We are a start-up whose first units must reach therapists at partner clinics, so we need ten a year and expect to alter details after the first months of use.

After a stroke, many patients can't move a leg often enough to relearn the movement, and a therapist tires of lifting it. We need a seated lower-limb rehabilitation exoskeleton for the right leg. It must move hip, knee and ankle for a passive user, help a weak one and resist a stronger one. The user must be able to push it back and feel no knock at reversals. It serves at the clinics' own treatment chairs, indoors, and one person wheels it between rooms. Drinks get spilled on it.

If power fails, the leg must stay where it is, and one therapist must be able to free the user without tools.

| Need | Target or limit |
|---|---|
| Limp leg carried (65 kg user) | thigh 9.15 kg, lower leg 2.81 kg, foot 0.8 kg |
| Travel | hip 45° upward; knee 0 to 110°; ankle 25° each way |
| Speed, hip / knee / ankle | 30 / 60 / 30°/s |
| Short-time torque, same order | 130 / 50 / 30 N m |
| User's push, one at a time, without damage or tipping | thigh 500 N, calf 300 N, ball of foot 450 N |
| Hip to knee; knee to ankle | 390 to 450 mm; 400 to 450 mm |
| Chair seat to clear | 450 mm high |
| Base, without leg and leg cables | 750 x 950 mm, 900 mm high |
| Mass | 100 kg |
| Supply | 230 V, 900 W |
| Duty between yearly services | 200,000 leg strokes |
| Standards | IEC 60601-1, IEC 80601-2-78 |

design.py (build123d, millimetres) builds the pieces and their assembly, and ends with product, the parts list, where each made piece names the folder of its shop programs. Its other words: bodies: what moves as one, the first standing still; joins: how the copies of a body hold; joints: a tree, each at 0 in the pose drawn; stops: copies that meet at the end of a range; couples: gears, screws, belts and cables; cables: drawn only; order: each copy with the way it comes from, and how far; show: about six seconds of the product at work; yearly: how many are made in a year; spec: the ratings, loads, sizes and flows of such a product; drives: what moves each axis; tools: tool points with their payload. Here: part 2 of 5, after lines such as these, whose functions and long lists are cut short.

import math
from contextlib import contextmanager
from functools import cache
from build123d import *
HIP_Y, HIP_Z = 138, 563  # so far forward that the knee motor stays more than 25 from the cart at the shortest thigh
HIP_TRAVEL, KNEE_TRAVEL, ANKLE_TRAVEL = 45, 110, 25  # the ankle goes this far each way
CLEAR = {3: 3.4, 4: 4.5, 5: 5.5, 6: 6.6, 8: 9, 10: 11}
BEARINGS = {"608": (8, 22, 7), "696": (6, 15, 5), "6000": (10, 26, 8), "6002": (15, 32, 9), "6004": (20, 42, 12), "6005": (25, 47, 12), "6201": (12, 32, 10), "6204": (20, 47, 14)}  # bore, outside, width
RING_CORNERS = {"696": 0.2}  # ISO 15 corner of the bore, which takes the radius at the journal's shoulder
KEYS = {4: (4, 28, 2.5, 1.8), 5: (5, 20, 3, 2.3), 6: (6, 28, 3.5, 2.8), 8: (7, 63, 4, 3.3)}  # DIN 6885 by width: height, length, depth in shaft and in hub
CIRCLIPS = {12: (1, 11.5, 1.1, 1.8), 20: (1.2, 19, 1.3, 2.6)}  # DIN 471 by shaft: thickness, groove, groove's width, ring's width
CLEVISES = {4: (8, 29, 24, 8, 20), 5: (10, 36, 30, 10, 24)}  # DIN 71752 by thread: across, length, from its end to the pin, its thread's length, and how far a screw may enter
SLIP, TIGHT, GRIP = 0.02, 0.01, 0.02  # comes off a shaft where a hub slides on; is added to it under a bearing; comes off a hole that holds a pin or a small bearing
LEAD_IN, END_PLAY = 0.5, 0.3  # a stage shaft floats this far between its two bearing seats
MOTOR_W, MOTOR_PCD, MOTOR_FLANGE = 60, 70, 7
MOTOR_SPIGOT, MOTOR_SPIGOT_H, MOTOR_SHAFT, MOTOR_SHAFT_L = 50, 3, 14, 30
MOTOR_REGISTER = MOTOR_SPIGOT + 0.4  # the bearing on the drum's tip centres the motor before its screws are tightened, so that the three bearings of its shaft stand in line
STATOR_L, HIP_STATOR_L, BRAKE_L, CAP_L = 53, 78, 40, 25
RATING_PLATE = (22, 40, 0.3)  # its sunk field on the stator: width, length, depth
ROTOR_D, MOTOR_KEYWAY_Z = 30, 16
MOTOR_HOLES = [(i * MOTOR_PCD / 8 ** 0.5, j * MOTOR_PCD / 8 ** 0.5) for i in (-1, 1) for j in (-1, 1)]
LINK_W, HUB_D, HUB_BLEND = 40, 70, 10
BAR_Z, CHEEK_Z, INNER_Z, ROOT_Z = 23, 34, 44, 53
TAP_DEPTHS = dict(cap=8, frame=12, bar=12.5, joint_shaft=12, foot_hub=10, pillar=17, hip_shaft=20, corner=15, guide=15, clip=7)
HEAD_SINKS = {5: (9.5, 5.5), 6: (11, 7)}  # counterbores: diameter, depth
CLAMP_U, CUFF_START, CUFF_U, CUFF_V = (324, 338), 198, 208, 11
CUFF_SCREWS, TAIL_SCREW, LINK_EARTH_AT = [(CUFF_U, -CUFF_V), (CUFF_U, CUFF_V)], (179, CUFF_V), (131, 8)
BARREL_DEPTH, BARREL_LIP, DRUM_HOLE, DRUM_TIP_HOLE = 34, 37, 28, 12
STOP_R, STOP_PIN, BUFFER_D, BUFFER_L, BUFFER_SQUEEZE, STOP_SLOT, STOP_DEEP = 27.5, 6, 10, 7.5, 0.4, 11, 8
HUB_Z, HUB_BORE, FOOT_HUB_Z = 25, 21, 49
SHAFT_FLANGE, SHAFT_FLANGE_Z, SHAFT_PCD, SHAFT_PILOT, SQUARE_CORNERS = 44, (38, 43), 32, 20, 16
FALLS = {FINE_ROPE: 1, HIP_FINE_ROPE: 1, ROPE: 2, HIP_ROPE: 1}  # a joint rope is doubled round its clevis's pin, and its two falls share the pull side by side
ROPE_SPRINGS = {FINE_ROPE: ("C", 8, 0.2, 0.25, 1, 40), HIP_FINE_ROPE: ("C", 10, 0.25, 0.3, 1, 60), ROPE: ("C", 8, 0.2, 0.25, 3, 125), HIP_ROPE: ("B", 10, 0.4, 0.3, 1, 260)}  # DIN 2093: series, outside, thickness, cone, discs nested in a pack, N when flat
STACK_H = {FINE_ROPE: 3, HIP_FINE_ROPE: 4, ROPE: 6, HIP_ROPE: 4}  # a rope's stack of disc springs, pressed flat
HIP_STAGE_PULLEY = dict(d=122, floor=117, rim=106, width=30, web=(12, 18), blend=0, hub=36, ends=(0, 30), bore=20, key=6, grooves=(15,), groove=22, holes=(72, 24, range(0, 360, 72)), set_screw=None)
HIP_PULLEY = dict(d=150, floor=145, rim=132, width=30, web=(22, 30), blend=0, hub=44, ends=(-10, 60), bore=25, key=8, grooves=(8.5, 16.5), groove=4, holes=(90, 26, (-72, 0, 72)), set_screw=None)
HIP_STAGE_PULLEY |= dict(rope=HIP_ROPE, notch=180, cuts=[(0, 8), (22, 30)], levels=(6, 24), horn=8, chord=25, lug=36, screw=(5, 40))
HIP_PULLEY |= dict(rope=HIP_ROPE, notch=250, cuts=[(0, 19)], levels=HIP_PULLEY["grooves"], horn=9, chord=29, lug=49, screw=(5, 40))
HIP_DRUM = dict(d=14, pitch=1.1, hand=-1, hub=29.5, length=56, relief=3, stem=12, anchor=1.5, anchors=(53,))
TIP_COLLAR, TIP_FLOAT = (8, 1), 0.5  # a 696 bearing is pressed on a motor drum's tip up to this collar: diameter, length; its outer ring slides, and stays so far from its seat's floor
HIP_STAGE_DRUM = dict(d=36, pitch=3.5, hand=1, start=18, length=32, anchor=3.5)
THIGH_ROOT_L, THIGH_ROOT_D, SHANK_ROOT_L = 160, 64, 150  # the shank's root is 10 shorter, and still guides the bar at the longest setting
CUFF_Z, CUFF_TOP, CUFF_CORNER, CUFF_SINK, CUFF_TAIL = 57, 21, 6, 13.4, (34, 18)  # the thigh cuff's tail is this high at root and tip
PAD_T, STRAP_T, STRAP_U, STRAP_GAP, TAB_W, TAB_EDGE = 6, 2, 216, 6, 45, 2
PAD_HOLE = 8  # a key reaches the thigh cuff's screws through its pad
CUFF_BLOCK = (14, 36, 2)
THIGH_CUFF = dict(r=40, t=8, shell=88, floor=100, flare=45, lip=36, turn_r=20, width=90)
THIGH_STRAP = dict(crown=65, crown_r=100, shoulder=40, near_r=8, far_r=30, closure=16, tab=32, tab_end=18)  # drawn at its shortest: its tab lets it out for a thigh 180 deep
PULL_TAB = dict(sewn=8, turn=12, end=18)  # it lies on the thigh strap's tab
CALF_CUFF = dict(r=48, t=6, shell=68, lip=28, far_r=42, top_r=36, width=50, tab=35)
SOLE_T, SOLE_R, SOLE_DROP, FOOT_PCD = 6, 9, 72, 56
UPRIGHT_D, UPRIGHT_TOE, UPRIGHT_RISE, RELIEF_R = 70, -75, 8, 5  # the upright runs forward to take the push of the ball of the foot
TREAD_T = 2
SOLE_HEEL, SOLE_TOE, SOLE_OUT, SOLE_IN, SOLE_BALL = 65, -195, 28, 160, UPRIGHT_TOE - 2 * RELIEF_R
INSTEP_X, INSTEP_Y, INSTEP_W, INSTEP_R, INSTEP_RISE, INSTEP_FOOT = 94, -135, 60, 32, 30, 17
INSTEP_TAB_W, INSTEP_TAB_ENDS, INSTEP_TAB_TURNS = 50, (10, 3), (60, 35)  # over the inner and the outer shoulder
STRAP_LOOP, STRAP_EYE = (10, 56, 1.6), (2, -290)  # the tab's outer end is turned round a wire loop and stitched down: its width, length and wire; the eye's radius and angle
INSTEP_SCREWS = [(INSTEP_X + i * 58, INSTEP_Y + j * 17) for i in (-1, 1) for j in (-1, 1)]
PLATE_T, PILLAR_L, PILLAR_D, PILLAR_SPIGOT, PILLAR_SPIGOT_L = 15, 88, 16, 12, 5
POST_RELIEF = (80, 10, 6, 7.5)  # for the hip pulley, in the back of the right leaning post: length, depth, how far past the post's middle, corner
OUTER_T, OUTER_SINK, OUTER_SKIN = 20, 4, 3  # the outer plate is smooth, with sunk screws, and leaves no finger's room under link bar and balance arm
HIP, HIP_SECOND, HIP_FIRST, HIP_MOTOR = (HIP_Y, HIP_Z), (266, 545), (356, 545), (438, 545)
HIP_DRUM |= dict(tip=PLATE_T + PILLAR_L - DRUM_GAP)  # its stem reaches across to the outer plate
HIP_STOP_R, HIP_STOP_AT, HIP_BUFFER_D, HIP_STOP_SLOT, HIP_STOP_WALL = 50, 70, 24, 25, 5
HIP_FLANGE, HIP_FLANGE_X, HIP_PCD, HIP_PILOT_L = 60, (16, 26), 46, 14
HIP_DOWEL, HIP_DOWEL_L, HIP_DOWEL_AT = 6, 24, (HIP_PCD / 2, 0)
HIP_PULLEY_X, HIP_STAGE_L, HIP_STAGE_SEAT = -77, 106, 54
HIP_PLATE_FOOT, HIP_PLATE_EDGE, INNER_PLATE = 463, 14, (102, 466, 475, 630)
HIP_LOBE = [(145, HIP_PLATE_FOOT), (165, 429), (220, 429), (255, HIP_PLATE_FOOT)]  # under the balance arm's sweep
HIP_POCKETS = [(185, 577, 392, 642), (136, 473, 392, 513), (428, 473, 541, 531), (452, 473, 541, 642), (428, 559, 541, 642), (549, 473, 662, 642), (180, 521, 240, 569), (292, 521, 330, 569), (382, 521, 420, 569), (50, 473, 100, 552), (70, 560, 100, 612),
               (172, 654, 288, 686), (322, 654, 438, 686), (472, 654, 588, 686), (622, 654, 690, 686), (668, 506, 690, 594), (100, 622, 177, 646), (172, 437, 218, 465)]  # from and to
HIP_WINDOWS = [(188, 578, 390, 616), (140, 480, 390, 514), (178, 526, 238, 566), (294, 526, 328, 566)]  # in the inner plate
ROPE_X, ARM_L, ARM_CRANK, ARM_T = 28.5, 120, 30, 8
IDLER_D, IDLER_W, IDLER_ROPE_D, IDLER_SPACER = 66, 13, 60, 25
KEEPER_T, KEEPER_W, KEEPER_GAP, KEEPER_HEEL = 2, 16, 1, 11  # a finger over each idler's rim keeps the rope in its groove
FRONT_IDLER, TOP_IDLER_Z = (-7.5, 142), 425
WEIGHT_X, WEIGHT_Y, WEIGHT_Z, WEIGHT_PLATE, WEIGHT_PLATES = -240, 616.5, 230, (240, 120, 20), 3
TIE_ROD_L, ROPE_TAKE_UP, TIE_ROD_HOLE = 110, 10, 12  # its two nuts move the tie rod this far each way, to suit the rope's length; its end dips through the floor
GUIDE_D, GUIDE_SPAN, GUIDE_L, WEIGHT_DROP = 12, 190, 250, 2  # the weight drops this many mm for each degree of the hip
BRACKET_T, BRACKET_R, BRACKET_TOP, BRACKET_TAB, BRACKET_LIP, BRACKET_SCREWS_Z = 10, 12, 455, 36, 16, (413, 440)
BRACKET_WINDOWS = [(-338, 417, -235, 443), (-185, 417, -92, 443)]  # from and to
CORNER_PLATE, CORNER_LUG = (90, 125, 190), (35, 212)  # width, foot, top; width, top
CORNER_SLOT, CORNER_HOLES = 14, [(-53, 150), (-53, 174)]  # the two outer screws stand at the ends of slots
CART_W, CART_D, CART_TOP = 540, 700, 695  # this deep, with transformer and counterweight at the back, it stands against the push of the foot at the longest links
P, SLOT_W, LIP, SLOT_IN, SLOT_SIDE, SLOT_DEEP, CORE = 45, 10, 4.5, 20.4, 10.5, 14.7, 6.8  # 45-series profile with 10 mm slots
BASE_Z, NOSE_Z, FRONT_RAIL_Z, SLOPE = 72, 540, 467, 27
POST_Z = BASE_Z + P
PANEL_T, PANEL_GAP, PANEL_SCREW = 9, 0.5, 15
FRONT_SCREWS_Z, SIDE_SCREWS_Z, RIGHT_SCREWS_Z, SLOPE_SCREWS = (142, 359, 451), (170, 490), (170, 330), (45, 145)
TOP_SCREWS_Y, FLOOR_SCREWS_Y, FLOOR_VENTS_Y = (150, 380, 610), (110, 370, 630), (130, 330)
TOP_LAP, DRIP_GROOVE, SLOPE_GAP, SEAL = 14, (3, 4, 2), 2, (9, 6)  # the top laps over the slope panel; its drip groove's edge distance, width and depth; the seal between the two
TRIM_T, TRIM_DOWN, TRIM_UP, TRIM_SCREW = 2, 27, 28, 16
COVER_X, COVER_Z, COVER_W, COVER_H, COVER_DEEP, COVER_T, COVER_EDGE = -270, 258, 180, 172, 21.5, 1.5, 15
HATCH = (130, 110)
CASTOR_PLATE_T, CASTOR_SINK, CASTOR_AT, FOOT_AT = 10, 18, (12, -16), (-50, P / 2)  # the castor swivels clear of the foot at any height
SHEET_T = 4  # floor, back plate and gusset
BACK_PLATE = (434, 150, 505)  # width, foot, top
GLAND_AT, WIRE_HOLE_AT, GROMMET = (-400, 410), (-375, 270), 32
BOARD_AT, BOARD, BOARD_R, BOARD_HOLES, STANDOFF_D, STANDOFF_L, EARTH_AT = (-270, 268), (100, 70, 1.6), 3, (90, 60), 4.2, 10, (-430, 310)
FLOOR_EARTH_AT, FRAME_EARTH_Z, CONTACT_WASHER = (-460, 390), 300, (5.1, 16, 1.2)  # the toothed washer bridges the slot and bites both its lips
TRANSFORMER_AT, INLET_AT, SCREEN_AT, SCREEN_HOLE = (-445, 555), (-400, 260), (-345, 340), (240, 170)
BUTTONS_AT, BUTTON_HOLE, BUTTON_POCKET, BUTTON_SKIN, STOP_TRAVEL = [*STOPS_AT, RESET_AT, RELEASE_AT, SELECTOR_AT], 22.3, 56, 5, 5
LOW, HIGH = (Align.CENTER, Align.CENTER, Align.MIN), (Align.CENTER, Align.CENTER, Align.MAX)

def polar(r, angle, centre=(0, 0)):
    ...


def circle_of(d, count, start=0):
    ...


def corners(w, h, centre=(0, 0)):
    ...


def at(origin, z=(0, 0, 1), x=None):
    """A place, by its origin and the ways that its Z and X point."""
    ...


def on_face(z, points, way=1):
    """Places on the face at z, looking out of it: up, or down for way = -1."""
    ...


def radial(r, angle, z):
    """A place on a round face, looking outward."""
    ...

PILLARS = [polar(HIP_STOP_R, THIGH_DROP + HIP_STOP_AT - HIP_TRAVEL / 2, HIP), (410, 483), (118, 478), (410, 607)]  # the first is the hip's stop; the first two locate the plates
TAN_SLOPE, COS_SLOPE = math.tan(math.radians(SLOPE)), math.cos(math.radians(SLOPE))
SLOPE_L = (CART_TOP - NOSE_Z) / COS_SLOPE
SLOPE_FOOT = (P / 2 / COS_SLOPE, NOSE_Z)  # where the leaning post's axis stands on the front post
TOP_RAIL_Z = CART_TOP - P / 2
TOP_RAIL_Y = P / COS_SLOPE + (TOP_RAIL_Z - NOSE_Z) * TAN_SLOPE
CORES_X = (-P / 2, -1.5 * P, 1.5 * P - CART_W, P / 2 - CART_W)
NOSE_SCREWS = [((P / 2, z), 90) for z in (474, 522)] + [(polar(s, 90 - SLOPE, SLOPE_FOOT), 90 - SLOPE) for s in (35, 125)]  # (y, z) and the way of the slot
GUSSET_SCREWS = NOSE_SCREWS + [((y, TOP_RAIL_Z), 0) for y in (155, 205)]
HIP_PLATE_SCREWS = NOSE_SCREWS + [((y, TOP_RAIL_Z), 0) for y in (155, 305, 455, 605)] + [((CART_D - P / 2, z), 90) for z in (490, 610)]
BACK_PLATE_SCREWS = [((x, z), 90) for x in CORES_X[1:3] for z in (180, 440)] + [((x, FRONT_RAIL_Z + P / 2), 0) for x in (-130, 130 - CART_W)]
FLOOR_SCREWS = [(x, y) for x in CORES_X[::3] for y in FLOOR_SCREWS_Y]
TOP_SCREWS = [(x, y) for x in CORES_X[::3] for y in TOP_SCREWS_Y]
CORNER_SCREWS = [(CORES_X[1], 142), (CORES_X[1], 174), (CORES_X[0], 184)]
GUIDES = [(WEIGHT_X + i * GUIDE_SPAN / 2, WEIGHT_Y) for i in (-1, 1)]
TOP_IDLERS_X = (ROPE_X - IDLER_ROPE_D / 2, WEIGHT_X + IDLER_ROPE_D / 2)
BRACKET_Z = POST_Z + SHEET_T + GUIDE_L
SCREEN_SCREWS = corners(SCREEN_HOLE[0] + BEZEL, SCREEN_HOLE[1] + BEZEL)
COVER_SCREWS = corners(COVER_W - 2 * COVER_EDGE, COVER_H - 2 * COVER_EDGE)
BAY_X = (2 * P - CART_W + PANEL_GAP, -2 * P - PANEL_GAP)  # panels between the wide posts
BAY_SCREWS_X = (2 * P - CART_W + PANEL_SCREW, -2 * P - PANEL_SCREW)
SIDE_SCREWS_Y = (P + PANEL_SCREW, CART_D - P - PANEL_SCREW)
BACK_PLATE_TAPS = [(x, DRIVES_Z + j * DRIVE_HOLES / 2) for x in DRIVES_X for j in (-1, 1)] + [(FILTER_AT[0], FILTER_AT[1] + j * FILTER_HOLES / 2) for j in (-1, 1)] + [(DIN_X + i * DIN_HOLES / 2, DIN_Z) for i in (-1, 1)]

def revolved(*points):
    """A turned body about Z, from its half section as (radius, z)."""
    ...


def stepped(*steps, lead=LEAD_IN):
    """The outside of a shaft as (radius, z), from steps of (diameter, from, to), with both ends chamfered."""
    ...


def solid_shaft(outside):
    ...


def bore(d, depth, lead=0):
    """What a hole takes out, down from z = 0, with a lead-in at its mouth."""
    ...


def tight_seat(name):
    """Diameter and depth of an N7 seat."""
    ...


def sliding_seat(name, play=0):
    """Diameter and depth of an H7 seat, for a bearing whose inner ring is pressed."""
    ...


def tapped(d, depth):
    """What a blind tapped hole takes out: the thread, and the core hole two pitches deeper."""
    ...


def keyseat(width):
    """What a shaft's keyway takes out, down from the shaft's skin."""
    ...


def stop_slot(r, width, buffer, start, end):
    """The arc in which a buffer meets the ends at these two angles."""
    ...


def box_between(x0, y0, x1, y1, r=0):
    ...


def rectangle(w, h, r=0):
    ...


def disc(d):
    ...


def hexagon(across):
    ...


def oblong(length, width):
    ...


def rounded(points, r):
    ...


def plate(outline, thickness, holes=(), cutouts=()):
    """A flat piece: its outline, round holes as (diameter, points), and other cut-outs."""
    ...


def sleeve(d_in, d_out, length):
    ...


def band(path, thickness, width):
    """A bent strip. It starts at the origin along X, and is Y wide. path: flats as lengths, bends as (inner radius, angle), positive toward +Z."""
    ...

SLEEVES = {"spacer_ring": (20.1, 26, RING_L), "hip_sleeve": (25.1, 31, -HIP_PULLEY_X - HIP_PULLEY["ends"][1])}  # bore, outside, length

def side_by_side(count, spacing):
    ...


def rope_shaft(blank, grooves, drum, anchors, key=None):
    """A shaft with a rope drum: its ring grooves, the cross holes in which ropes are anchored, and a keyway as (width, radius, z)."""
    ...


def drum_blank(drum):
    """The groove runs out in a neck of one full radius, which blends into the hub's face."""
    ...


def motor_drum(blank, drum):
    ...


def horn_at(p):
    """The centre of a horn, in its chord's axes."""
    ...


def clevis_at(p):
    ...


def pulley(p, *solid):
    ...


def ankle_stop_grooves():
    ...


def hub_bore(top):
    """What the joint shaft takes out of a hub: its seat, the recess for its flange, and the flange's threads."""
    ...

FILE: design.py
def make_foot_hub():
    with BuildPart() as hub:
        with BuildSketch(Plane.XY.offset(HUB_Z)):
            Circle(HUB_D / 2)
        extrude(amount=FOOT_HUB_Z - HUB_Z)
        with BuildSketch(Plane.XY.offset(HUB_Z)):  # the shank's pins run here
            add(ankle_stop_grooves())
        extrude(amount=STOP_DEEP, mode=Mode.SUBTRACT)
        add(hub_bore(FOOT_HUB_Z), mode=Mode.SUBTRACT)
        with Locations(*on_face(FOOT_HUB_Z, circle_of(FOOT_PCD, 4, 45))):
            add(tapped(5, TAP_DEPTHS["foot_hub"]), mode=Mode.SUBTRACT)
    return hub.part


SOLE_X = FOOT_HUB_Z + SOLE_T + SOLE_R  # where the upright's bend ends


def sole_outline():
    """The flat of the foot plate under the user's foot; a round relief ends the upright's bend."""
    with BuildSketch() as sole:
        Polygon((SOLE_X, SOLE_HEEL), (SOLE_X, SOLE_BALL), (SOLE_OUT, SOLE_BALL), (SOLE_OUT, SOLE_TOE), (SOLE_IN, SOLE_TOE), (SOLE_IN, SOLE_BALL), (SOLE_IN - 16, SOLE_HEEL), align=None)
        fillet([v for v in sole.vertices() if v.Y != SOLE_BALL], 22)
        fillet(sole.vertices().group_by(Axis.X)[0].sort_by(Axis.Y)[-1], 15)
        with Locations((SOLE_X, UPRIGHT_TOE - RELIEF_R)):
            Circle(RELIEF_R, mode=Mode.SUBTRACT)
    return sole.sketch


def upright_outline():
    """The foot plate's upright, about the ankle axis, with X up."""
    r, foot = UPRIGHT_D / 2, SOLE_T + SOLE_R - SOLE_DROP
    shoulder = (foot + UPRIGHT_RISE, UPRIGHT_TOE)
    tangent = polar(r, math.degrees(math.atan2(shoulder[1], shoulder[0]) + math.acos(r / math.hypot(*shoulder))))
    with BuildSketch() as upright:
        Circle(r)
        Polygon((0, r), (foot, r), (foot, UPRIGHT_TOE), shoulder, tangent, align=None)
        Circle(SHAFT_PILOT / 2 + 0.2, mode=Mode.SUBTRACT)
        with Locations(*circle_of(FOOT_PCD, 4, 45)):
            Circle(CLEAR[5] / 2, mode=Mode.SUBTRACT)
    return upright.sketch


def make_foot_plate():
    with BuildPart() as foot:
        add(plate(sole_outline(), SOLE_T, [(4, INSTEP_SCREWS)]))
        with Locations(at((SOLE_X + 1, UPRIGHT_D / 2, 0), x=(-1, 0, 0))):
            add(band([1, (SOLE_R, 90)], SOLE_T, UPRIGHT_D / 2 - UPRIGHT_TOE))
        with BuildSketch(Plane((SOLE_X - SOLE_R, 0, SOLE_DROP), (0, 0, 1), (-1, 0, 0))):
            add(upright_outline())
        extrude(amount=SOLE_T)
    return foot.part


def tread_outline():
    """It covers the sole, but for the feet of the instep strap."""
    with BuildSketch() as tread:
        add(sole_outline())
        with Locations((SOLE_OUT, INSTEP_Y), (SOLE_IN, INSTEP_Y)):
            RectangleRounded(2 * INSTEP_FOOT + 12, INSTEP_W + 2, 1, mode=Mode.SUBTRACT)
    return tread.sketch


def make_foot_tread():
    return plate(tread_outline(), TREAD_T)


def make_cuff_block():
    return plate(rectangle(*CUFF_BLOCK), CUFF_Z - INNER_Z, [(CLEAR[6], [(0, -CUFF_V), (0, CUFF_V)])])


def cuff_bands(c, shell, strap, tab):
    """Cuff, pad, strap and closing tab for one limb, each as path, thickness and width. The strap runs from its gap over the limb to the link, and round the outside of the cuff."""
    pad = [(step[0] - PAD_T, step[1]) if isinstance(step, tuple) else step for step in shell]
    return dict(cuff=(shell, c["t"], c["shell"]), pad=(pad, PAD_T, c["shell"]), strap=(strap, STRAP_T, c["width"]), tab=(tab, STRAP_T, TAB_W))


def thigh_bands(c, s):
    r, flare, side, shoulder, end = c["r"] + c["t"], c["flare"], 2 * CUFF_TOP, s["shoulder"], (s["closure"] - STRAP_GAP) / 2
    (out, up), (across, down) = polar(1, flare), polar(1, shoulder)
    width, lip = r + c["floor"] + r * up + c["lip"] * out + c["turn_r"] * (1 - up), r * (1 - out) + c["lip"] * up + c["turn_r"] * out - r - CUFF_TOP  # to the strap's far side, and where that begins
    slope = (s["crown"] - CUFF_TOP - s["crown_r"] * (1 - across) - s["near_r"] * across) / down
    top = width - 2 * s["crown_r"] * down - (slope + s["closure"]) * across - (s["near_r"] + s["far_r"]) * (1 - down)
    far = s["crown"] - s["crown_r"] * (1 - across) - s["closure"] * down - s["far_r"] * across - lip
    strap = [end, (s["crown_r"], shoulder), top, (s["crown_r"], shoulder), slope, (s["near_r"], 90 - shoulder), side, (r, 90), c["floor"], (r, flare), c["lip"], (c["turn_r"], 90 - flare), far, (s["far_r"], 90 - shoulder), end]
    tab = [far, (s["far_r"] + STRAP_T, 90 - shoulder), s["closure"], (s["crown_r"] + STRAP_T, shoulder), top, (s["crown_r"] + STRAP_T, s["tab"]), s["tab_end"]]
    return cuff_bands(c, [side, (c["r"], 90), c["floor"], (c["r"], flare), c["lip"]], strap, tab)


def calf_bands(c):
    r, side = c["r"] + c["t"], 2 * CUFF_TOP
    top = r + c["lip"] + c["far_r"] - 2 * c["top_r"]
    strap = [(top - STRAP_GAP) / 2, (c["top_r"], 90), side, (r, 90), c["lip"], (c["far_r"], 90), side + r - c["far_r"], (c["top_r"], 90), (top - STRAP_GAP) / 2]
    return cuff_bands(c, [side, (c["r"], 90), c["lip"]], strap, [top, (c["top_r"] + STRAP_T, c["tab"]), 8])


INSTEP_TOP = 2 * (SOLE_IN - INSTEP_X - INSTEP_FOOT - 2 * STRAP_T - INSTEP_R)
BANDS = {**{f"thigh_{k}": v for k, v in thigh_bands(THIGH_CUFF, THIGH_STRAP).items()}, **{f"calf_{k}": v for k, v in calf_bands(CALF_CUFF).items()},
         "pull_tab": ([PULL_TAB["sewn"], (THIGH_STRAP["crown_r"] + 2 * STRAP_T, PULL_TAB["turn"]), PULL_TAB["end"]], STRAP_T, TAB_W),
         "foot_strap": ([INSTEP_FOOT, (STRAP_T, 90), INSTEP_RISE, (INSTEP_R, -90), (INSTEP_TOP - STRAP_GAP) / 2], STRAP_T, INSTEP_W),
         "foot_tab": ([INSTEP_TAB_ENDS[0], (INSTEP_R + STRAP_T, INSTEP_TAB_TURNS[0]), INSTEP_TOP, (INSTEP_R + STRAP_T, INSTEP_TAB_TURNS[1]), INSTEP_TAB_ENDS[1], STRAP_EYE], STRAP_T, INSTEP_TAB_W)}
CUFF_HOLES = {name: [(CUFF_TOP - v, u - CUFF_START) for u, v in screws] for name, screws in (("thigh_cuff", [*CUFF_SCREWS, TAIL_SCREW]), ("calf_cuff", CUFF_SCREWS))}
BAND_HOLES = {"foot_strap": (CLEAR[4], [(SOLE_IN - x, y - INSTEP_Y + INSTEP_W / 2) for x, y in INSTEP_SCREWS[2:]]), "thigh_pad": (PAD_HOLE, CUFF_HOLES["calf_cuff"])}


def limb_band(name):
    with BuildPart() as part:
        add(band(*BANDS[name]))
        if name in BAND_HOLES:
            d, points = BAND_HOLES[name]
            with Locations(*points):
                Hole(d / 2, BANDS[name][1])
    return part.part


def cuff_tail():
    """It reaches a third screw, which takes the moment of the thigh's load beside the block."""
    tip = TAIL_SCREW[0] - CUFF_START - CUFF_SINK
    with BuildSketch() as tail:
        Polygon((0, CUFF_CORNER), (0, tip), (CUFF_TAIL[1], tip), (CUFF_TAIL[0], 0), (CUFF_TAIL[0], CUFF_CORNER), align=None)
        fillet(tail.vertices().group_by(Axis.Y)[0], CUFF_CORNER)
    return tail.sketch


def cuff_shell(name, *tails):
    thickness = BANDS[name][1]
    with BuildPart() as shell:
        add(band(*BANDS[name]))
        fillet(shell.edges().group_by(SortBy.LENGTH)[0], CUFF_CORNER)
        for tail in tails:
            add(plate(tail, thickness))
        with Locations(*on_face(thickness, CUFF_HOLES[name])):
            add(bore(CLEAR[6], thickness, (CUFF_SINK - CLEAR[6]) / 2), mode=Mode.SUBTRACT)
    return shell.part


def make_thigh_cuff():
    return cuff_shell("thigh_cuff", cuff_tail())


def make_thigh_pad():
    return limb_band("thigh_pad")


def make_thigh_strap():
    return limb_band("thigh_strap")


def make_thigh_tab():
    return limb_band("thigh_tab")


def make_calf_cuff():
    return cuff_shell("calf_cuff")


def make_calf_pad():
    return limb_band("calf_pad")


def make_calf_strap():
    return limb_band("calf_strap")


def make_calf_tab():
    return limb_band("calf_tab")


def make_pull_tab():
    return limb_band("pull_tab")


def make_foot_strap():
    return limb_band("foot_strap")


def make_foot_tab():
    return limb_band("foot_tab")


# ======== Hip gearbox

HIP_SEATS = [("6005", HIP), ("6002", HIP_SECOND), ("6002", HIP_FIRST)]
PILLAR_SEATS = [(PILLAR_SPIGOT, PILLARS[:2]), (PILLAR_SPIGOT + 0.5, PILLARS[2:])]
HIP_MOTOR_HOLES = [(HIP_MOTOR[0] + y, HIP_MOTOR[1] + z) for y, z in MOTOR_HOLES]
FLANGE_RECESS = (HIP_FLANGE + 2, OUTER_T - HIP_FLANGE_X[0] + 1)  # diameter, depth


def hip_seat(name, outer):
    """The hip shaft's bearings are pressed into the plates; the stage shafts' slide, with their end play in the inner plate."""
    return tight_seat(name) if name == "6005" else sliding_seat(name, 0 if outer else END_PLAY)


def hip_plate_blank(outer):
    """A gearbox plate as it is cut from the sheet, in (y, z)."""
    lips = [(BEARINGS[name][1] - 5, [p]) for name, p in HIP_SEATS]
    if not outer:
        return plate(box_between(*INNER_PLATE, 10), PLATE_T, [*lips, (MOTOR_SPIGOT - 2, [HIP_MOTOR])], [box_between(*window, 10) for window in HIP_WINDOWS])
    top, back = CART_TOP - 1, CART_D - 3
    return plate(rounded([(HIP_PLATE_EDGE, HIP_PLATE_FOOT), *HIP_LOBE, (back, HIP_PLATE_FOOT), (back, top), (HIP_PLATE_EDGE + (top - NOSE_Z) * TAN_SLOPE, top), (HIP_PLATE_EDGE, NOSE_Z)], 8), OUTER_T, lips[:1])


def hip_plate(outer):
    """All seats are on the face toward the other plate."""
    z, way = (0, -1) if outer else (PLATE_T, 1)
    with BuildPart() as part:
        add(hip_plate_blank(outer))
        for name, point in HIP_SEATS:
            with Locations(*on_face(z, [point], way)):
                add(bore(*hip_seat(name, outer), LEAD_IN), mode=Mode.SUBTRACT)
                if outer:  # clear of the inner ring
                    add(bore(BEARINGS[name][1] - 5, BEARINGS[name][2] + 2), mode=Mode.SUBTRACT)
        for d, points in PILLAR_SEATS:
            with Locations(*on_face(z, points, way)):
                add(bore(d, PILLAR_SPIGOT_L + 1, LEAD_IN), mode=Mode.SUBTRACT)
                Hole(CLEAR[6] / 2)
        if outer:
            with BuildSketch():
                for pocket in HIP_POCKETS:
                    add(box_between(*pocket, 10))
            extrude(amount=OUTER_T - OUTER_SKIN, mode=Mode.SUBTRACT)
            with Locations(*on_face(OUTER_T, [*PILLARS, *[p for p, _ in HIP_PLATE_SCREWS]])):
                CounterBoreHole(CLEAR[6] / 2, HEAD_SINKS[6][0] / 2, OUTER_SINK)
            with Locations(*on_face(OUTER_T, [HIP])):
                add(bore(*FLANGE_RECESS), mode=Mode.SUBTRACT)
            with Locations(*on_face(z, [HIP_MOTOR], way)):  # seat of the 696 bearing on the hip drum's tip, clear of its inner ring
                add(bore(*sliding_seat("696", TIP_FLOAT), LEAD_IN), mode=Mode.SUBTRACT)
                add(bore(DRUM_TIP_HOLE, BEARINGS["696"][2] + 2), mode=Mode.SUBTRACT)
        else:
            with Locations(HIP_MOTOR):
                Hole(MOTOR_REGISTER / 2)
            with Locations(*HIP_MOTOR_HOLES):
                Hole(5 / 2)
    return part.part


def make_hip_outer_plate():
    return hip_plate(True)


def make_hip_inner_plate():
    return hip_plate(False)


PILLAR = stepped((PILLAR_SPIGOT - SLIP, -PILLAR_SPIGOT_L, 0), (PILLAR_D, 0, PILLAR_L), (PILLAR_SPIGOT - SLIP, PILLAR_L, PILLAR_L + PILLAR_SPIGOT_L))


def make_hip_pillar():
    with BuildPart() as pillar:
        add(solid_shaft(PILLAR))
        with Locations(*on_face(PILLAR[0][1], [(0, 0)], -1), *on_face(PILLAR[-1][1], [(0, 0)])):
            add(tapped(6, TAP_DEPTHS["pillar"]), mode=Mode.SUBTRACT)
    return pillar.part


HIP_BORE, _, HIP_BEARING_W = BEARINGS["6005"]

HIP_SHAFT = stepped((HIP_BORE - SLIP, 0.5 - PILLAR_L - HIP_BEARING_W, 0), (HIP_BORE + TIGHT, 0, HIP_BEARING_W), (SLEEVES["hip_sleeve"][1], HIP_BEARING_W, HIP_FLANGE_X[0]), (HIP_FLANGE, *HIP_FLANGE_X), (HIP_BORE - SLIP, HIP_FLANGE_X[1], HIP_FLANGE_X[1] + HIP_PILOT_L))
HIP_KEY_Z = HIP_PULLEY_X + sum(HIP_PULLEY["ends"]) / 2


def make_hip_shaft():
    with BuildPart() as shaft:
        add(solid_shaft(HIP_SHAFT))
        with Locations(radial(HIP_BORE / 2, 0, HIP_KEY_Z)):
            add(keyseat(8), mode=Mode.SUBTRACT)
        with Locations(*on_face(HIP_SHAFT[0][1], [(0, 0)], -1)):
            add(tapped(8, TAP_DEPTHS["hip_shaft"]), mode=Mode.SUBTRACT)
        with Locations(*circle_of(HIP_PCD, 6, 30)):
            Hole(6 / 2)
        with Locations(HIP_DOWEL_AT):
            Hole((HIP_DOWEL - GRIP) / 2)
    return shaft.part


HIP_JOURNAL, HIP_JOURNAL_L = BEARINGS["6002"][0] + TIGHT, BEARINGS["6002"][2]
HIP_DRUM_END = HIP_STAGE_DRUM["start"] + HIP_STAGE_DRUM["length"]
HIP_STAGE_SHAFT = stepped((HIP_JOURNAL, 0, HIP_JOURNAL_L), (20, HIP_JOURNAL_L, HIP_STAGE_DRUM["start"]), (HIP_STAGE_DRUM["d"], HIP_STAGE_DRUM["start"], HIP_DRUM_END), (26, HIP_DRUM_END, HIP_STAGE_SEAT),
                          (HIP_STAGE_PULLEY["bore"] - SLIP, HIP_STAGE_SEAT, HIP_STAGE_L - HIP_JOURNAL_L), (HIP_JOURNAL, HIP_STAGE_L - HIP_JOURNAL_L, HIP_STAGE_L))
HIP_CLIP_Z = HIP_STAGE_SEAT + HIP_STAGE_PULLEY["width"] + 0.1
HIP_STAGE_GROOVES = [(CIRCLIPS[20][1], HIP_CLIP_Z, CIRCLIPS[20][2])]
HIP_STAGE_ANCHORS = (HIP_STAGE_DRUM["start"] + 4, HIP_DRUM_END - 4)
HIP_STAGE_KEY = (6, HIP_STAGE_PULLEY["bore"] / 2, HIP_STAGE_SEAT + HIP_STAGE_PULLEY["width"] / 2)


def make_hip_stage_shaft():
    return rope_shaft(solid_shaft(HIP_STAGE_SHAFT), HIP_STAGE_GROOVES, HIP_STAGE_DRUM, HIP_STAGE_ANCHORS, HIP_STAGE_KEY)


def make_hip_drum():
    return motor_drum(drum_blank(HIP_DRUM), HIP_DRUM)


def make_hip_stage_pulley():
    return pulley(HIP_STAGE_PULLEY)


def hip_stop_slot(wall=0):
    return stop_slot(HIP_STOP_R, HIP_STOP_SLOT + 2 * wall, HIP_BUFFER_D + 2 * wall, HIP_STOP_AT - HIP_TRAVEL / 2, HIP_STOP_AT + HIP_TRAVEL / 2)


def make_hip_pulley():
    with BuildPart() as wheel:
        add(pulley(HIP_PULLEY, hip_stop_slot(HIP_STOP_WALL)))
        with BuildSketch():  # a pillar with a buffer passes here, and ends the hip's travel on the pulley's whole width
            add(hip_stop_slot())
        extrude(amount=HIP_PULLEY["width"], mode=Mode.SUBTRACT)
    return wheel.part


def make_hip_sleeve():
    return sleeve(*SLEEVES["hip_sleeve"])


# ======== Counterweight

ARM_EYE = polar(ARM_L, -ARM_CRANK)


def make_balance_arm():
    r0, r1 = THIGH_ROOT_D / 2, 12
    flank = math.degrees(math.acos((r0 - r1) / ARM_L))
    with BuildSketch() as outline:
        Circle(r0)
        with Locations(ARM_EYE):
            Circle(r1)
        Polygon(polar(r0, -ARM_CRANK - flank), polar(r1, -ARM_CRANK - flank, ARM_EYE), polar(r1, flank - ARM_CRANK, ARM_EYE), polar(r0, flank - ARM_CRANK), align=None)
    return plate(outline.sketch, ARM_T, [(HIP_BORE + 0.5, [(0, 0)]), (CLEAR[6], [*circle_of(HIP_PCD, 6, 30), HIP_DOWEL_AT]), (10, [ARM_EYE])])


IDLER_GROOVE = (IDLER_ROPE_D - 2, (IDLER_W - 4) / 2, 4)  # diameter, from, width
IDLER_BORE, IDLER_LIP, IDLER_AXLE = BEARINGS["608"][1] - 0.08, 18, 8.2
IDLER = stepped((IDLER_D, 0, IDLER_W))
IDLER_SEAT = (IDLER_W + BEARINGS["608"][2]) / 2  # depth that brings the bearing to the middle
IDLER_CLIP = (23, IDLER_SEAT, 1.1)  # groove of the DIN 472 22 x 1 ring that shuts the bearing in: diameter, from, width


def make_idler():
    with BuildPart() as idler:
        add(solid_shaft(IDLER))
        with Locations((0, 0, IDLER_GROOVE[1])):
            add(sleeve(IDLER_GROOVE[0], IDLER_D + 2, IDLER_GROOVE[2]), mode=Mode.SUBTRACT)
        with Locations((0, 0, IDLER_W)):
            add(bore(IDLER_BORE, IDLER_SEAT, LEAD_IN), mode=Mode.SUBTRACT)
            Hole(IDLER_LIP / 2)
        with Locations((0, 0, IDLER_CLIP[1])):
            Cylinder(IDLER_CLIP[0] / 2, IDLER_CLIP[2], align=LOW, mode=Mode.SUBTRACT)
    return idler.part


IDLER_POST_L = IDLER_SPACER - KEEPER_T
IDLER_POST = stepped((20, 0, IDLER_POST_L - 5), (12, IDLER_POST_L - 5, IDLER_POST_L), lead=0.3)
KEEPER = ([KEEPER_HEEL + IDLER_D / 2 + KEEPER_GAP - KEEPER_T, (KEEPER_T, 90), IDLER_SPACER + IDLER_SEAT - 2 * KEEPER_T], KEEPER_T, KEEPER_W)
KEEPER_HOLES = (CLEAR[8], [(KEEPER_HEEL, KEEPER_W / 2)])


def make_rope_keeper():
    with BuildPart() as keeper:
        add(band(*KEEPER))
        with Locations(*KEEPER_HOLES[1]):
            Hole(KEEPER_HOLES[0] / 2)
    return keeper.part


def make_idler_spacer():
    with BuildPart() as spacer:
        add(solid_shaft(IDLER_POST))
        Hole(IDLER_AXLE / 2)
    return spacer.part


def make_corner_plate():
    (width, foot, top), (lug_w, lug_top) = CORNER_PLATE, CORNER_LUG
    with BuildPart() as part:
        with BuildSketch() as outline:
            Polygon((-width, foot), (0, foot), (0, lug_top), (-lug_w, lug_top), (-lug_w, top), (-width, top), align=None)
            fillet(outline.vertices(), 4)
            with Locations(*[(x - CORNER_SLOT / 2, z) for x, z in CORNER_SCREWS[:2]]):
                SlotCenterToCenter(CORNER_SLOT, CLEAR[6], mode=Mode.SUBTRACT)
            with Locations(CORNER_SCREWS[2]):
                Circle(CLEAR[6] / 2, mode=Mode.SUBTRACT)
            with Locations(*CORNER_HOLES):
                Circle(5 / 2, mode=Mode.SUBTRACT)
        extrude(amount=PLATE_T)
        with Locations(at((0, FRONT_IDLER[1], -FRONT_IDLER[0]), (1, 0, 0))):
            add(tapped(8, TAP_DEPTHS["corner"]), mode=Mode.SUBTRACT)
    return part.part


def make_weight_plate():
    length, width, thickness = WEIGHT_PLATE
    return plate(rectangle(length, width, 10), thickness, [(CLEAR[10], [(0, 0)]), (GUIDE_D + 2, [(-GUIDE_SPAN / 2, 0), (GUIDE_SPAN / 2, 0)])])


def make_guide_rod():
    with BuildPart() as rod:
        Cylinder(GUIDE_D / 2, GUIDE_L, align=LOW)
        with Locations(*on_face(0, [(0, 0)], -1), *on_face(GUIDE_L, [(0, 0)])):
            add(tapped(6, TAP_DEPTHS["guide"]), mode=Mode.SUBTRACT)
    return rod.part


BRACKET_FOOT = BRACKET_Z + BRACKET_T + BRACKET_R  # where the tabs' bends begin
BRACKET_REACH = CART_D - P - WEIGHT_Y - BRACKET_T - BRACKET_R  # from the bend's end to a guide rod
BRACKET_SCREWS = [(x, z) for x in CORES_X[:2] for z in BRACKET_SCREWS_Z]


def bracket_web():
    """The idler bracket's upright web, in (x, z)."""
    with BuildSketch() as web:
        add(box_between(GUIDES[0][0] - BRACKET_TAB / 2, BRACKET_FOOT + BRACKET_T, TOP_IDLERS_X[0] + 14, BRACKET_TOP))
        fillet(web.vertices().group_by(Axis.Y)[-1], 8)
        for x, _ in GUIDES:
            add(box_between(x - BRACKET_TAB / 2, BRACKET_FOOT, x + BRACKET_TAB / 2, BRACKET_FOOT + BRACKET_T))
        for window in BRACKET_WINDOWS:
            add(box_between(*window, 10), mode=Mode.SUBTRACT)
    return web.sketch


def make_idler_bracket():
    with BuildPart() as bracket:
        add(plate(bracket_web(), BRACKET_T, [(CLEAR[6], BRACKET_SCREWS), (8, [(x, TOP_IDLER_Z) for x in TOP_IDLERS_X])]))
        for x, _ in GUIDES:
            with Locations(at((x - BRACKET_TAB / 2, BRACKET_FOOT, 0), x=(0, -1, 0))):
                add(band([(BRACKET_R, 90), BRACKET_REACH + BRACKET_LIP], BRACKET_T, BRACKET_TAB))
            with Locations(at((x, BRACKET_Z, BRACKET_T + BRACKET_R + BRACKET_REACH), (0, 1, 0))):
                Hole(CLEAR[6] / 2, BRACKET_T)
    return bracket.part


# ======== Cart

@cache
def profile(cells):
    """Section of the slot profile: one cell is 45 x 45, two are 90 x 45."""
    centres = [((k - (cells - 1) / 2) * P, 0) for k in range(cells)]
    face, floor = P / 2, P / 2 - SLOT_DEEP
    half = [(SLOT_W / 2, face + 1), (SLOT_W / 2, face - LIP), (SLOT_IN / 2, face - LIP), (SLOT_IN / 2, face - SLOT_SIDE), (6, floor)]
    slots = [(c, a) for c in centres for a in (0, 180)] + [(centres[0], 90), (centres[-1], -90)]
    with BuildSketch() as section:
        RectangleRounded(cells * P, P, 3)
        with Locations(*[Location((*c, 0), (0, 0, a)) for c, a in slots]):
            Polygon(*half, *[(-x, y) for x, y in half[::-1]], align=None, mode=Mode.SUBTRACT)
        with Locations(*centres):
            Circle(CORE / 2, mode=Mode.SUBTRACT)
        with Locations(*corners(cells * P - 12.2, P - 12.2)):
            RectangleRounded(8, 8, 1, mode=Mode.SUBTRACT)
        if cells == 2:
            side = [(10.1, -20.4), (10.1, -10.5), (SLOT_DEEP, -6), (SLOT_DEEP, 6), (10.1, 10.5), (10.1, 20.4)]
            Polygon(*side, *[(-x, -y) for x, y in side], align=None, mode=Mode.SUBTRACT)
            with Locations((0, face), (0, -face)):  # the fine line down the middle of the wide faces
                Rectangle(0.9, 0.9, rotation=45, mode=Mode.SUBTRACT)
    return section.sketch


PROFILES = {"base_rail": (1, CART_W, 0, 0), "side_rail": (1, CART_D - 2 * P, 0, 0), "cross_rail": (1, CART_W - 4 * P, 0, 0), "top_rail": (1, CART_D - P - TOP_RAIL_Y, -SLOPE, 0),
            "front_post": (2, NOSE_Z - POST_Z, 0, 0), "rear_post": (2, CART_TOP - POST_Z, 0, 0), "leaning_post": (2, SLOPE_L, SLOPE, SLOPE)}  # cells, length, bevel at each end
POST_TAP, RAIL_TAP, KEY_WAY_D, KEY_WAY_Z = 28, 20, 7, FRONT_RAIL_Z + P / 2 - POST_Z


def bar_of(name):
    cells, length, start, end = PROFILES[name]
    with BuildPart() as bar:
        with BuildSketch(Plane.XY.offset(-P)):
            add(profile(cells))
        extrude(amount=length + 2 * P)
        split(bisect_by=Plane((0, 0, 0), z_dir=(0, *polar(1, 90 + start))), keep=Keep.TOP)
        split(bisect_by=Plane((0, 0, length), z_dir=(0, *polar(1, 90 + end))), keep=Keep.BOTTOM)
    return bar.part


def post(name):
    with BuildPart() as part:
        add(bar_of(name))
        with Locations((-P / 2, 0), (P / 2, 0)):  # both cores are tapped for the bolts from below
            Hole(8 / 2, POST_TAP)
    return part.part


def make_base_rail():
    with BuildPart() as rail:
        add(bar_of("base_rail"))
        with Locations(*[at((0, 0, -x), (0, 1, 0)) for x in CORES_X]):
            Hole(CLEAR[8] / 2)
        with Locations(*[at((0, 0, along), (0, 1, 0)) for along in (-FOOT_AT[0], CART_W + FOOT_AT[0])]):  # the feet's studs pass here
            Hole(CLEAR[10] / 2)
    return rail.part


def make_side_rail():
    return bar_of("side_rail")


def make_cross_rail():
    with BuildPart() as rail:
        add(bar_of("cross_rail"))
        with Locations((0, 0, 0), (0, 0, PROFILES["cross_rail"][1])):  # the core is tapped for screws whose heads lie in the posts' slots
            Hole(8 / 2, RAIL_TAP)
    return rail.part


def make_top_rail():
    return bar_of("top_rail")


def make_front_post():
    with BuildPart() as part:
        add(post("front_post"))
        with Locations(at((0, 0, KEY_WAY_Z), (1, 0, 0))):  # a key reaches the cross rail's screw through here
            Hole(KEY_WAY_D / 2)
    return part.part


def make_rear_post():
    return post("rear_post")


def make_leaning_post():
    return bar_of("leaning_post")


def post_relief():
    """Where the hip pulley turns, as (along, across) on the post's back."""
    length, _, past, corner = POST_RELIEF
    middle = round((HIP_Y - SLOPE_FOOT[0]) * math.sin(math.radians(SLOPE)) + (HIP_Z - NOSE_Z) * COS_SLOPE)
    return box_between(middle - length / 2, -P - 2 * corner, middle + length / 2, past, corner)


def make_relieved_post():
    with BuildPart() as part:
        add(bar_of("leaning_post"))
        with BuildSketch(Plane((0, P / 2, 0), (0, 0, 1), (0, 1, 0))):
            add(post_relief())
        extrude(amount=-POST_RELIEF[1], mode=Mode.SUBTRACT)
    return part.part


CASTOR_BOLTS = [(x, P / 2) for x in CORES_X[:2]]


def castor_plate_outline():
    x, y = CASTOR_AT
    return rounded([(-2 * P, P), (-2 * P, 0), (-35, 0), (x - 14, y - 14), (x + 14, y - 14), (x + 14, y + 14), (0, P)], 6)


def castor_plate(top):
    """top: the height of the face that is countersunk. The bolts lie flush, so that a spanner swings on the foot's lock nut."""
    with BuildPart() as part:
        add(plate(castor_plate_outline(), CASTOR_PLATE_T, [(10, [CASTOR_AT, FOOT_AT])]))
        with Locations(*on_face(top, CASTOR_BOLTS, 1 if top else -1)):
            add(bore(CLEAR[8], CASTOR_PLATE_T, (CASTOR_SINK - CLEAR[8]) / 2), mode=Mode.SUBTRACT)
    return part.part


def make_castor_plate():
    return castor_plate(0)


def make_mirrored_castor_plate():
    """The same blank, countersunk from its other face."""
    return castor_plate(CASTOR_PLATE_T)


def make_gusset():
    with BuildLine() as middle:
        FilletPolyline(NOSE_SCREWS[0][0], (P / 2, NOSE_Z - (SLOPE_FOOT[0] - P / 2) / TAN_SLOPE), (SLOPE_FOOT[0] + (TOP_RAIL_Z - NOSE_Z) * TAN_SLOPE, TOP_RAIL_Z), GUSSET_SCREWS[-1][0], radius=25)
    outline = Face(middle.wire().offset_2d(17))
    return plate(outline, SHEET_T, [(CLEAR[6], [p for p, _ in GUSSET_SCREWS])])


TRIM = ([TRIM_DOWN, (TRIM_T, SLOPE), TRIM_UP], TRIM_T, CART_W)
TRIM_HOLES = (CLEAR[6], [(TRIM_DOWN - TRIM_SCREW, -x) for x in CORES_X[::3]])


def make_nose_trim():
    with BuildPart() as trim:
        add(band(*TRIM))
        with Locations(*TRIM_HOLES[1]):
            Hole(TRIM_HOLES[0] / 2, TRIM_T)
    return trim.part


def vents(x, y, count, length):
    with BuildSketch() as slots:
        with Locations((x, y)):
            with GridLocations(0, 22, 1, count):
                SlotOverall(length, 8)
    return slots.sketch


def make_front_panel():
    outline = box_between(BAY_X[0], POST_Z + PANEL_GAP, BAY_X[1], FRONT_RAIL_Z - PANEL_GAP)
    x, z = BOARD_AT
    holes = [(CLEAR[6], [(x, z) for x in BAY_SCREWS_X for z in FRONT_SCREWS_Z]), (6.5, [(COVER_X + x, COVER_Z + z) for x, z in COVER_SCREWS]), (32.2, [GLAND_AT])]
    return plate(outline, PANEL_T, holes, [box_between(x - HATCH[0] / 2, z - HATCH[1] / 2, x + HATCH[0] / 2, z + HATCH[1] / 2, 8)])


def make_slope_panel():
    return plate(box_between(BAY_X[0], 2, BAY_X[1], SLOPE_L - SLOPE_GAP), PANEL_T, [(CLEAR[6], [(x, s) for x in BAY_SCREWS_X for s in SLOPE_SCREWS])])


INLET_HOLE, INLET_SCREWS = (27.5, 47.5), 40  # cut-out and screws of a C14 inlet with switch
INLET_PINS, ROCKER_Y = [(-7, -15.5), (7, -15.5), (0, -11.5)], 14


def make_rear_panel():
    (x, z), (w, h) = INLET_AT, INLET_HOLE
    outline = box_between(BAY_X[0], POST_Z + PANEL_GAP, BAY_X[1], CART_TOP - P - PANEL_GAP)
    holes = [(CLEAR[6], [(x, z) for x in BAY_SCREWS_X for z in SIDE_SCREWS_Z]), (2, [(x + i * INLET_SCREWS / 2, z) for i in (-1, 1)])]
    return plate(outline, PANEL_T, holes, [box_between(x - w / 2, z - h / 2, x + w / 2, z + h / 2, 2), vents(-CART_W / 2, 560, 4, 200)])


def make_left_panel():
    y0, y1, z0, z1 = P + PANEL_GAP, CART_D - P - PANEL_GAP, POST_Z + PANEL_GAP, CART_TOP - P - PANEL_GAP
    knee = NOSE_Z - 12
    outline = Polygon((y0, z0), (y1, z0), (y1, z1), (y0 + (z1 - knee) * TAN_SLOPE, z1), (y0, knee), align=None)
    return plate(outline, PANEL_T, [(CLEAR[6], [(y, z) for y in SIDE_SCREWS_Y for z in SIDE_SCREWS_Z])], [vents(CART_D / 2, 200, 4, 200)])


def make_right_panel():
    y0, y1, z0, z1 = P + PANEL_GAP, CART_D - P - PANEL_GAP, POST_Z + PANEL_GAP, HIP_PLATE_FOOT - PANEL_GAP
    steps = ((-14, 10, IDLER_D / 2), (0, 50, 10), (ROPE_X - 3, 50, TOP_IDLER_Z - BRACKET_FOOT - BRACKET_T))  # close round idler, spacer and bracket, so that no hand gets in
    notch = [box_between(WEIGHT_Y + near, TOP_IDLER_Z - below - 3, WEIGHT_Y + far, z1 + 10, 3) for near, far, below in steps]
    with BuildSketch() as lobe:  # the panel comes off past the hip plate's lobe
        add(rounded([*HIP_LOBE, (HIP_LOBE[-1][0], z1 + 20), (HIP_LOBE[0][0], z1 + 20)], 8))
        offset(amount=3)
    return plate(box_between(y0, z0, y1, z1), PANEL_T, [(CLEAR[6], [(y, z) for y in SIDE_SCREWS_Y for z in RIGHT_SCREWS_Z])], [*notch, lobe.sketch])


TOP_FRONT = (CART_TOP - NOSE_Z) * TAN_SLOPE - TOP_LAP


def drip_groove():
    edge, width, _ = DRIP_GROOVE
    return box_between(-CART_W - width, TOP_FRONT + edge, width, TOP_FRONT + edge + width)


def make_top_panel():
    (x, y), (w, h) = SCREEN_AT, SCREEN_HOLE
    outline = box_between(-CART_W, TOP_FRONT, 0, CART_D, 2)
    with BuildPart() as top:
        add(plate(outline, PANEL_T, [(CLEAR[6], TOP_SCREWS), (CLEAR[4], [(x + i, y + j) for i, j in SCREEN_SCREWS]), (BUTTON_HOLE, BUTTONS_AT)], [box_between(x - w / 2, y - h / 2, x + w / 2, y + h / 2, 4)]))
        with Locations(*BUTTONS_AT):  # thinned from below for the buttons' nuts
            Cylinder(BUTTON_POCKET / 2, PANEL_T - BUTTON_SKIN, align=LOW, mode=Mode.SUBTRACT)
        with BuildSketch():  # a spill falls off here, outside the cart
            add(drip_groove())
        extrude(amount=DRIP_GROOVE[2], mode=Mode.SUBTRACT)
    return top.part


COVER_FLAT = (COVER_W - 4 * COVER_T, COVER_H - 4 * COVER_T)  # between the bends
COVER_WALL = COVER_DEEP - 2 * COVER_T


def make_front_cover():
    w, h = COVER_FLAT
    with BuildPart() as cover:
        add(plate(rectangle(w, h), COVER_T, [(CLEAR[5], COVER_SCREWS)]))
        for angle, out, across in ((0, w, h), (90, h, w), (180, w, h), (270, h, w)):
            with Locations(Rot(0, 0, angle) * Pos(out / 2, -across / 2)):
                add(band([(COVER_T, 90), COVER_WALL], COVER_T, across))
    return cover.part


def make_floor_plate():
    outline = box_between(PANEL_T + 1 - CART_W, P + 3, -PANEL_T - 1, CART_D - P - 3, 5)
    return plate(outline, SHEET_T, [(CLEAR[6], FLOOR_SCREWS + GUIDES), (CLEAR[8], [TRANSFORMER_AT]), (5, [FLOOR_EARTH_AT]), (TIE_ROD_HOLE, [(WEIGHT_X, WEIGHT_Y)])], [vents(-CART_W / 2, y, 5, 220) for y in FLOOR_VENTS_Y])


def make_back_plate():
    width, foot, top = BACK_PLATE
    outline = box_between(-(CART_W + width) / 2, foot, (width - CART_W) / 2, top, 5)
    return plate(outline, SHEET_T, [(CLEAR[6], [p for p, _ in BACK_PLATE_SCREWS]), (4, BACK_PLATE_TAPS), (STANDOFF_D, corners(*BOARD_HOLES, BOARD_AT)), (5, [EARTH_AT]), (GROMMET, [GLAND_AT, WIRE_HOLE_AT])])


def make_brake_board():
    return plate(rectangle(*BOARD[:2], BOARD_R), BOARD[2], [(3.2, corners(*BOARD_HOLES))])


# ======== Bought parts

def socket(across, depth):
    return Pos(0, 0, -depth) * plate(hexagon(across), depth)


def screw(d, length, head, across):
    """head: its outline as (radius, z), from the shank up to the top."""
    tip = min(0.12 * d, 0.6)
    with BuildPart() as part:
        add(revolved((0, -length), (d / 2 - tip, -length), (d / 2, tip - length), *head, (0, head[-1][1])))
        with Locations((0, 0, head[-1][1])):
            add(socket(across, 0.4 * d), mode=Mode.SUBTRACT)
    return part.part


def make_cap_screw(d, length):
    r = {4: 7, 5: 8.5, 6: 10, 8: 13}[d] / 2
    return screw(d, length, [(d / 2, 0), (r, 0), (r, 0.9 * d), (0.9 * r, d)], {4: 3, 5: 4, 6: 5, 8: 6}[d])


def make_button_screw(d, length):
    r, h = {3: 5.7, 4: 7.6, 5: 9.5, 6: 10.5, 8: 14}[d] / 2, 0.55 * d
    with BuildPart() as part:
        with BuildSketch(Plane.XZ):
            with BuildLine():
                Polyline((0.4 * r, h), (0, h), (0, -length), (0.4 * d, -length), (d / 2, 0.1 * d - length), (d / 2, 0), (r, 0), (r, 0.15 * h))
                ThreePointArc((r, 0.15 * h), (0.76 * r, 0.65 * h), (0.4 * r, h))
            make_face()
        revolve(axis=Axis.Z)
        with Locations((0, 0, h)):
            add(socket({3: 2, 4: 2.5, 5: 3, 6: 4, 8: 5}[d], 0.6 * h), mode=Mode.SUBTRACT)
    return part.part


def make_sunk_screw(d, length, head=2.24):
    r = head * d / 2
    return screw(d, length, [(d / 2, d / 2 - r), (r, 0)], 0.62 * d)


def make_set_screw(d, length):
    return screw(d, length, [(d / 2, 0)], d / 2)


def make_nut(d, across, height):
    return plate(hexagon(across), height, [(d, [(0, 0)])])


def make_pin(d, length):
    return solid_shaft(stepped((d, 0, length)))


def ring_gap(name):
    d, outside, _ = BEARINGS[name]
    return d + 0.32 * (outside - d)


def make_inner_ring(name):
    with BuildPart() as ring:
        add(sleeve(BEARINGS[name][0], ring_gap(name), BEARINGS[name][2]))
        if name in RING_CORNERS:
            chamfer(ring.edges().filter_by(GeomType.CIRCLE).group_by(SortBy.RADIUS)[0], RING_CORNERS[name])
    return ring.part


def make_outer_ring(name):
    d, outside, width = BEARINGS[name]
    r0, r1, r2 = ring_gap(name) / 2 + 0.1, (outside - 0.3 * (outside - d)) / 2, outside / 2
    return revolved((r0, 0.3), (r1, 0.3), (r1, 0), (r2, 0), (r2, width), (r1, width), (r1, width - 0.3), (r0, width - 0.3))


def make_key(width):
    height, length, _, _ = KEYS[width]
    return plate(oblong(length, width), height)


def make_circlip(d):
    thickness, groove, _, ring = CIRCLIPS[d]
    with BuildSketch() as outline:
        Circle(groove / 2 + ring)
        with Locations((0, -groove / 2 - 0.7 * ring)):
            RectangleRounded(0.3 * d + 6, 1.8 * ring, 1)
        Circle(groove / 2, mode=Mode.SUBTRACT)
        Rectangle(3.3, d, align=(Align.CENTER, Align.MAX), mode=Mode.SUBTRACT)
    return plate(outline.sketch, thickness)


def make_bore_circlip():
    r = IDLER_CLIP[0] / 2
    with BuildSketch() as outline:
        with Locations((0, 2.1 - r)):
            RectangleRounded(13, 4.2, 1)
        Circle(r, mode=Mode.INTERSECT)
        add(disc(2 * r) - disc(2 * r - 5))
        Rectangle(5.1, r + 1, align=(Align.CENTER, Align.MAX), mode=Mode.SUBTRACT)
    return plate(outline.sketch, 1)


def make_clevis(d):
    """Its tapped end is z = 0, and its fork points down; it is drawn in one with its clip pin"""
    across, length, pin, tapped_l, _ = CLEVISES[d]
    with BuildPart() as clevis:
        with Locations((0, 0, -0.75 * tapped_l)):
            Box(across, across, length - 0.75 * tapped_l, align=HIGH)
        fillet(clevis.edges().filter_by(Axis.Y).group_by(Axis.Z)[0], 0.4 * across)
        Cylinder(across / 2 - 0.1, tapped_l, align=HIGH)
        with Locations((0, 0, -tapped_l)):
            Box(across, d + 0.1, length, align=HIGH, mode=Mode.SUBTRACT)
        Hole(d / 2, tapped_l)
        with Locations(at((0, 0, -pin), (0, 1, 0))):
            Cylinder(d / 2, across)
    return clevis.part


def make_spring_stack(rope, d):
    """Disc springs, single or in nested packs, set face to face and back to back on a draw screw."""
    return sleeve(d + 0.2, ROPE_SPRINGS[rope][1], STACK_H[rope])


def rope_section(d):
    """A rope's falls, side by side along X."""
    with BuildSketch() as section:
        with Locations(*[(x, 0) for x in side_by_side(FALLS[d], 0.9 * d)]):
            Circle(d / 2)
    return section.sketch

def make_rope_end(d, p):
    """A rope's last length, in its chord's axes: off the horn to its spliced eye or its bight on the clevis's pin."""
    horn, pin = horn_at(p), p["screw"][0]
    leaves, eye_r, pin_x = polar(p["horn"] + d / 2, -90, horn), pin / 2 + 0.45 * d, clevis_at(p) - CLEVISES[pin][2]
    with BuildPart() as end:
        with BuildLine() as path:
            CenterArc(horn, p["horn"] + d / 2, -110, 20)
            Line(leaves, (pin_x - eye_r, leaves[1]))
        with BuildSketch(Plane(path.wire() @ 0, (0, 0, 1), path.wire() % 0)):
            add(rope_section(d))
        sweep(path=path.wire())
        with Locations(at((pin_x, leaves[1], 0), (0, 1, 0), (1, 0, 0))):
            Torus(eye_r, 0.44 * d)
    return end.part


def make_rope(d, p, drum, span, turns):
    """The two opposed ropes of a stage, as one loop from the pulley at the origin to the drum on X, with their turns on the drum's crests"""
    r0, r1 = (p["floor"] + d) / 2, (drum["d"] + d) / 2
    flank = math.degrees(math.acos((r0 - r1) / span))
    with BuildPart() as rope:
        with BuildLine() as path:
            ThreePointArc(polar(r0, flank), (-r0, 0), polar(r0, -flank))
            Line(polar(r0, -flank), polar(r1, -flank, (span, 0)))
            ThreePointArc(polar(r1, -flank, (span, 0)), (span + r1, 0), polar(r1, flank, (span, 0)))
            Line(polar(r1, flank, (span, 0)), polar(r0, flank))
        with BuildSketch(Plane((*polar(r0, flank), 0), (0, 0, 1), (*polar(1, flank + 90), 0))):
            add(rope_section(d))
        sweep(path=path.wire())
        with BuildSketch(Plane.XZ):
            with Locations(*[(span + r1, side * (k + (FALLS[d] - 1) / 2) * 0.9 * d) for side in (-1, 1) for k in range(1, turns + 1)]):
                Circle(d / 2)
        revolve(axis=Axis((span, 0, 0), (0, 0, 1)))
    return rope.part


def motor_section(ribs=False):
    """The motor's body, with its corners relieved for the flange screws."""
    with BuildSketch() as section:
        Rectangle(MOTOR_W, MOTOR_W)
        with Locations(*corners(MOTOR_W, MOTOR_W)):
            RectangleRounded(21, 21, 5, mode=Mode.SUBTRACT)
        if ribs:
            with PolarLocations(MOTOR_W / 2, 4):
                with Locations((0, -14), (0, 14)):
                    Rectangle(3, 2.5, mode=Mode.SUBTRACT)
    return section.sketch


def make_motor_flange():
    with BuildPart() as flange:
        with Locations((0, 0, -MOTOR_FLANGE)):
            add(plate(rectangle(MOTOR_W, MOTOR_W, 4), MOTOR_FLANGE, [(5.5, MOTOR_HOLES)]))
        Cylinder(MOTOR_SPIGOT / 2, MOTOR_SPIGOT_H, align=LOW)
        Hole(MOTOR_SHAFT / 2 + 0.05)
    return flange.part


def make_motor_stator(length):
    width, field, depth = RATING_PLATE
    with BuildPart() as stator:
        add(plate(motor_section(True), length, [(ROTOR_D + 1, [(0, 0)])]))
        with BuildSketch(Plane((-MOTOR_W / 2, 0, length / 2), (0, 0, 1), (-1, 0, 0))):
            RectangleRounded(field, width, 2)
        extrude(amount=-depth, mode=Mode.SUBTRACT)
    return stator.part


def make_motor_brake():
    """With the outlet of the power lead toward +Y."""
    with BuildPart() as brake:
        add(plate(motor_section(), BRAKE_L, [(MOTOR_SHAFT + 0.1, [(0, 0)])]))
        with BuildSketch(Plane.XZ.offset(-MOTOR_W / 2)):
            add(box_between(-4, 0, 14, 14, 3))
        extrude(amount=-9)
    return brake.part


def make_motor_cap():
    """Encoder cover, from the brake at z = 0 rearward, with the outlet of the encoder lead toward +Y."""
    with BuildPart() as cap:
        with BuildSketch():
            add(motor_section())
        extrude(amount=-12)
        with BuildSketch():
            RegularPolygon(28.5, 8, major_radius=False, rotation=22.5)
            fillet(vertices(), 8)
        extrude(amount=4 - CAP_L)
        add(revolved((0, 0), (26, 0), (26, 2 - CAP_L), (24, -CAP_L), (22, -CAP_L), (22, 0.6 - CAP_L), (0, 0.6 - CAP_L)))
        with BuildSketch(Plane.XZ.offset(-MOTOR_W / 2 + 2)):
            add(box_between(-12, -20, 12, -2, 3))
        extrude(amount=-12)
        with Locations(*on_face(-12, circle_of(50, 4, 45), -1)):  # the cover's four screws, in their scallops
            Cylinder(4, CAP_L, align=LOW, mode=Mode.SUBTRACT)
            Cylinder(2.75, 3, align=LOW)
        with Locations(*on_face(-15, circle_of(50, 4, 45), -1)):
            add(socket(2.5, 1.5), mode=Mode.SUBTRACT)
    return cap.part


def make_motor_rotor(length):
    front, back = -MOTOR_FLANGE - 5, 5 - MOTOR_FLANGE - length
    with BuildPart() as rotor:
        add(solid_shaft(stepped((MOTOR_SHAFT, back - BRAKE_L, back), (ROTOR_D, back, front), (MOTOR_SHAFT, front, MOTOR_SHAFT_L))))
        with Locations(radial(MOTOR_SHAFT / 2, 0, MOTOR_KEYWAY_Z)):
            add(keyseat(5), mode=Mode.SUBTRACT)
    return rotor.part
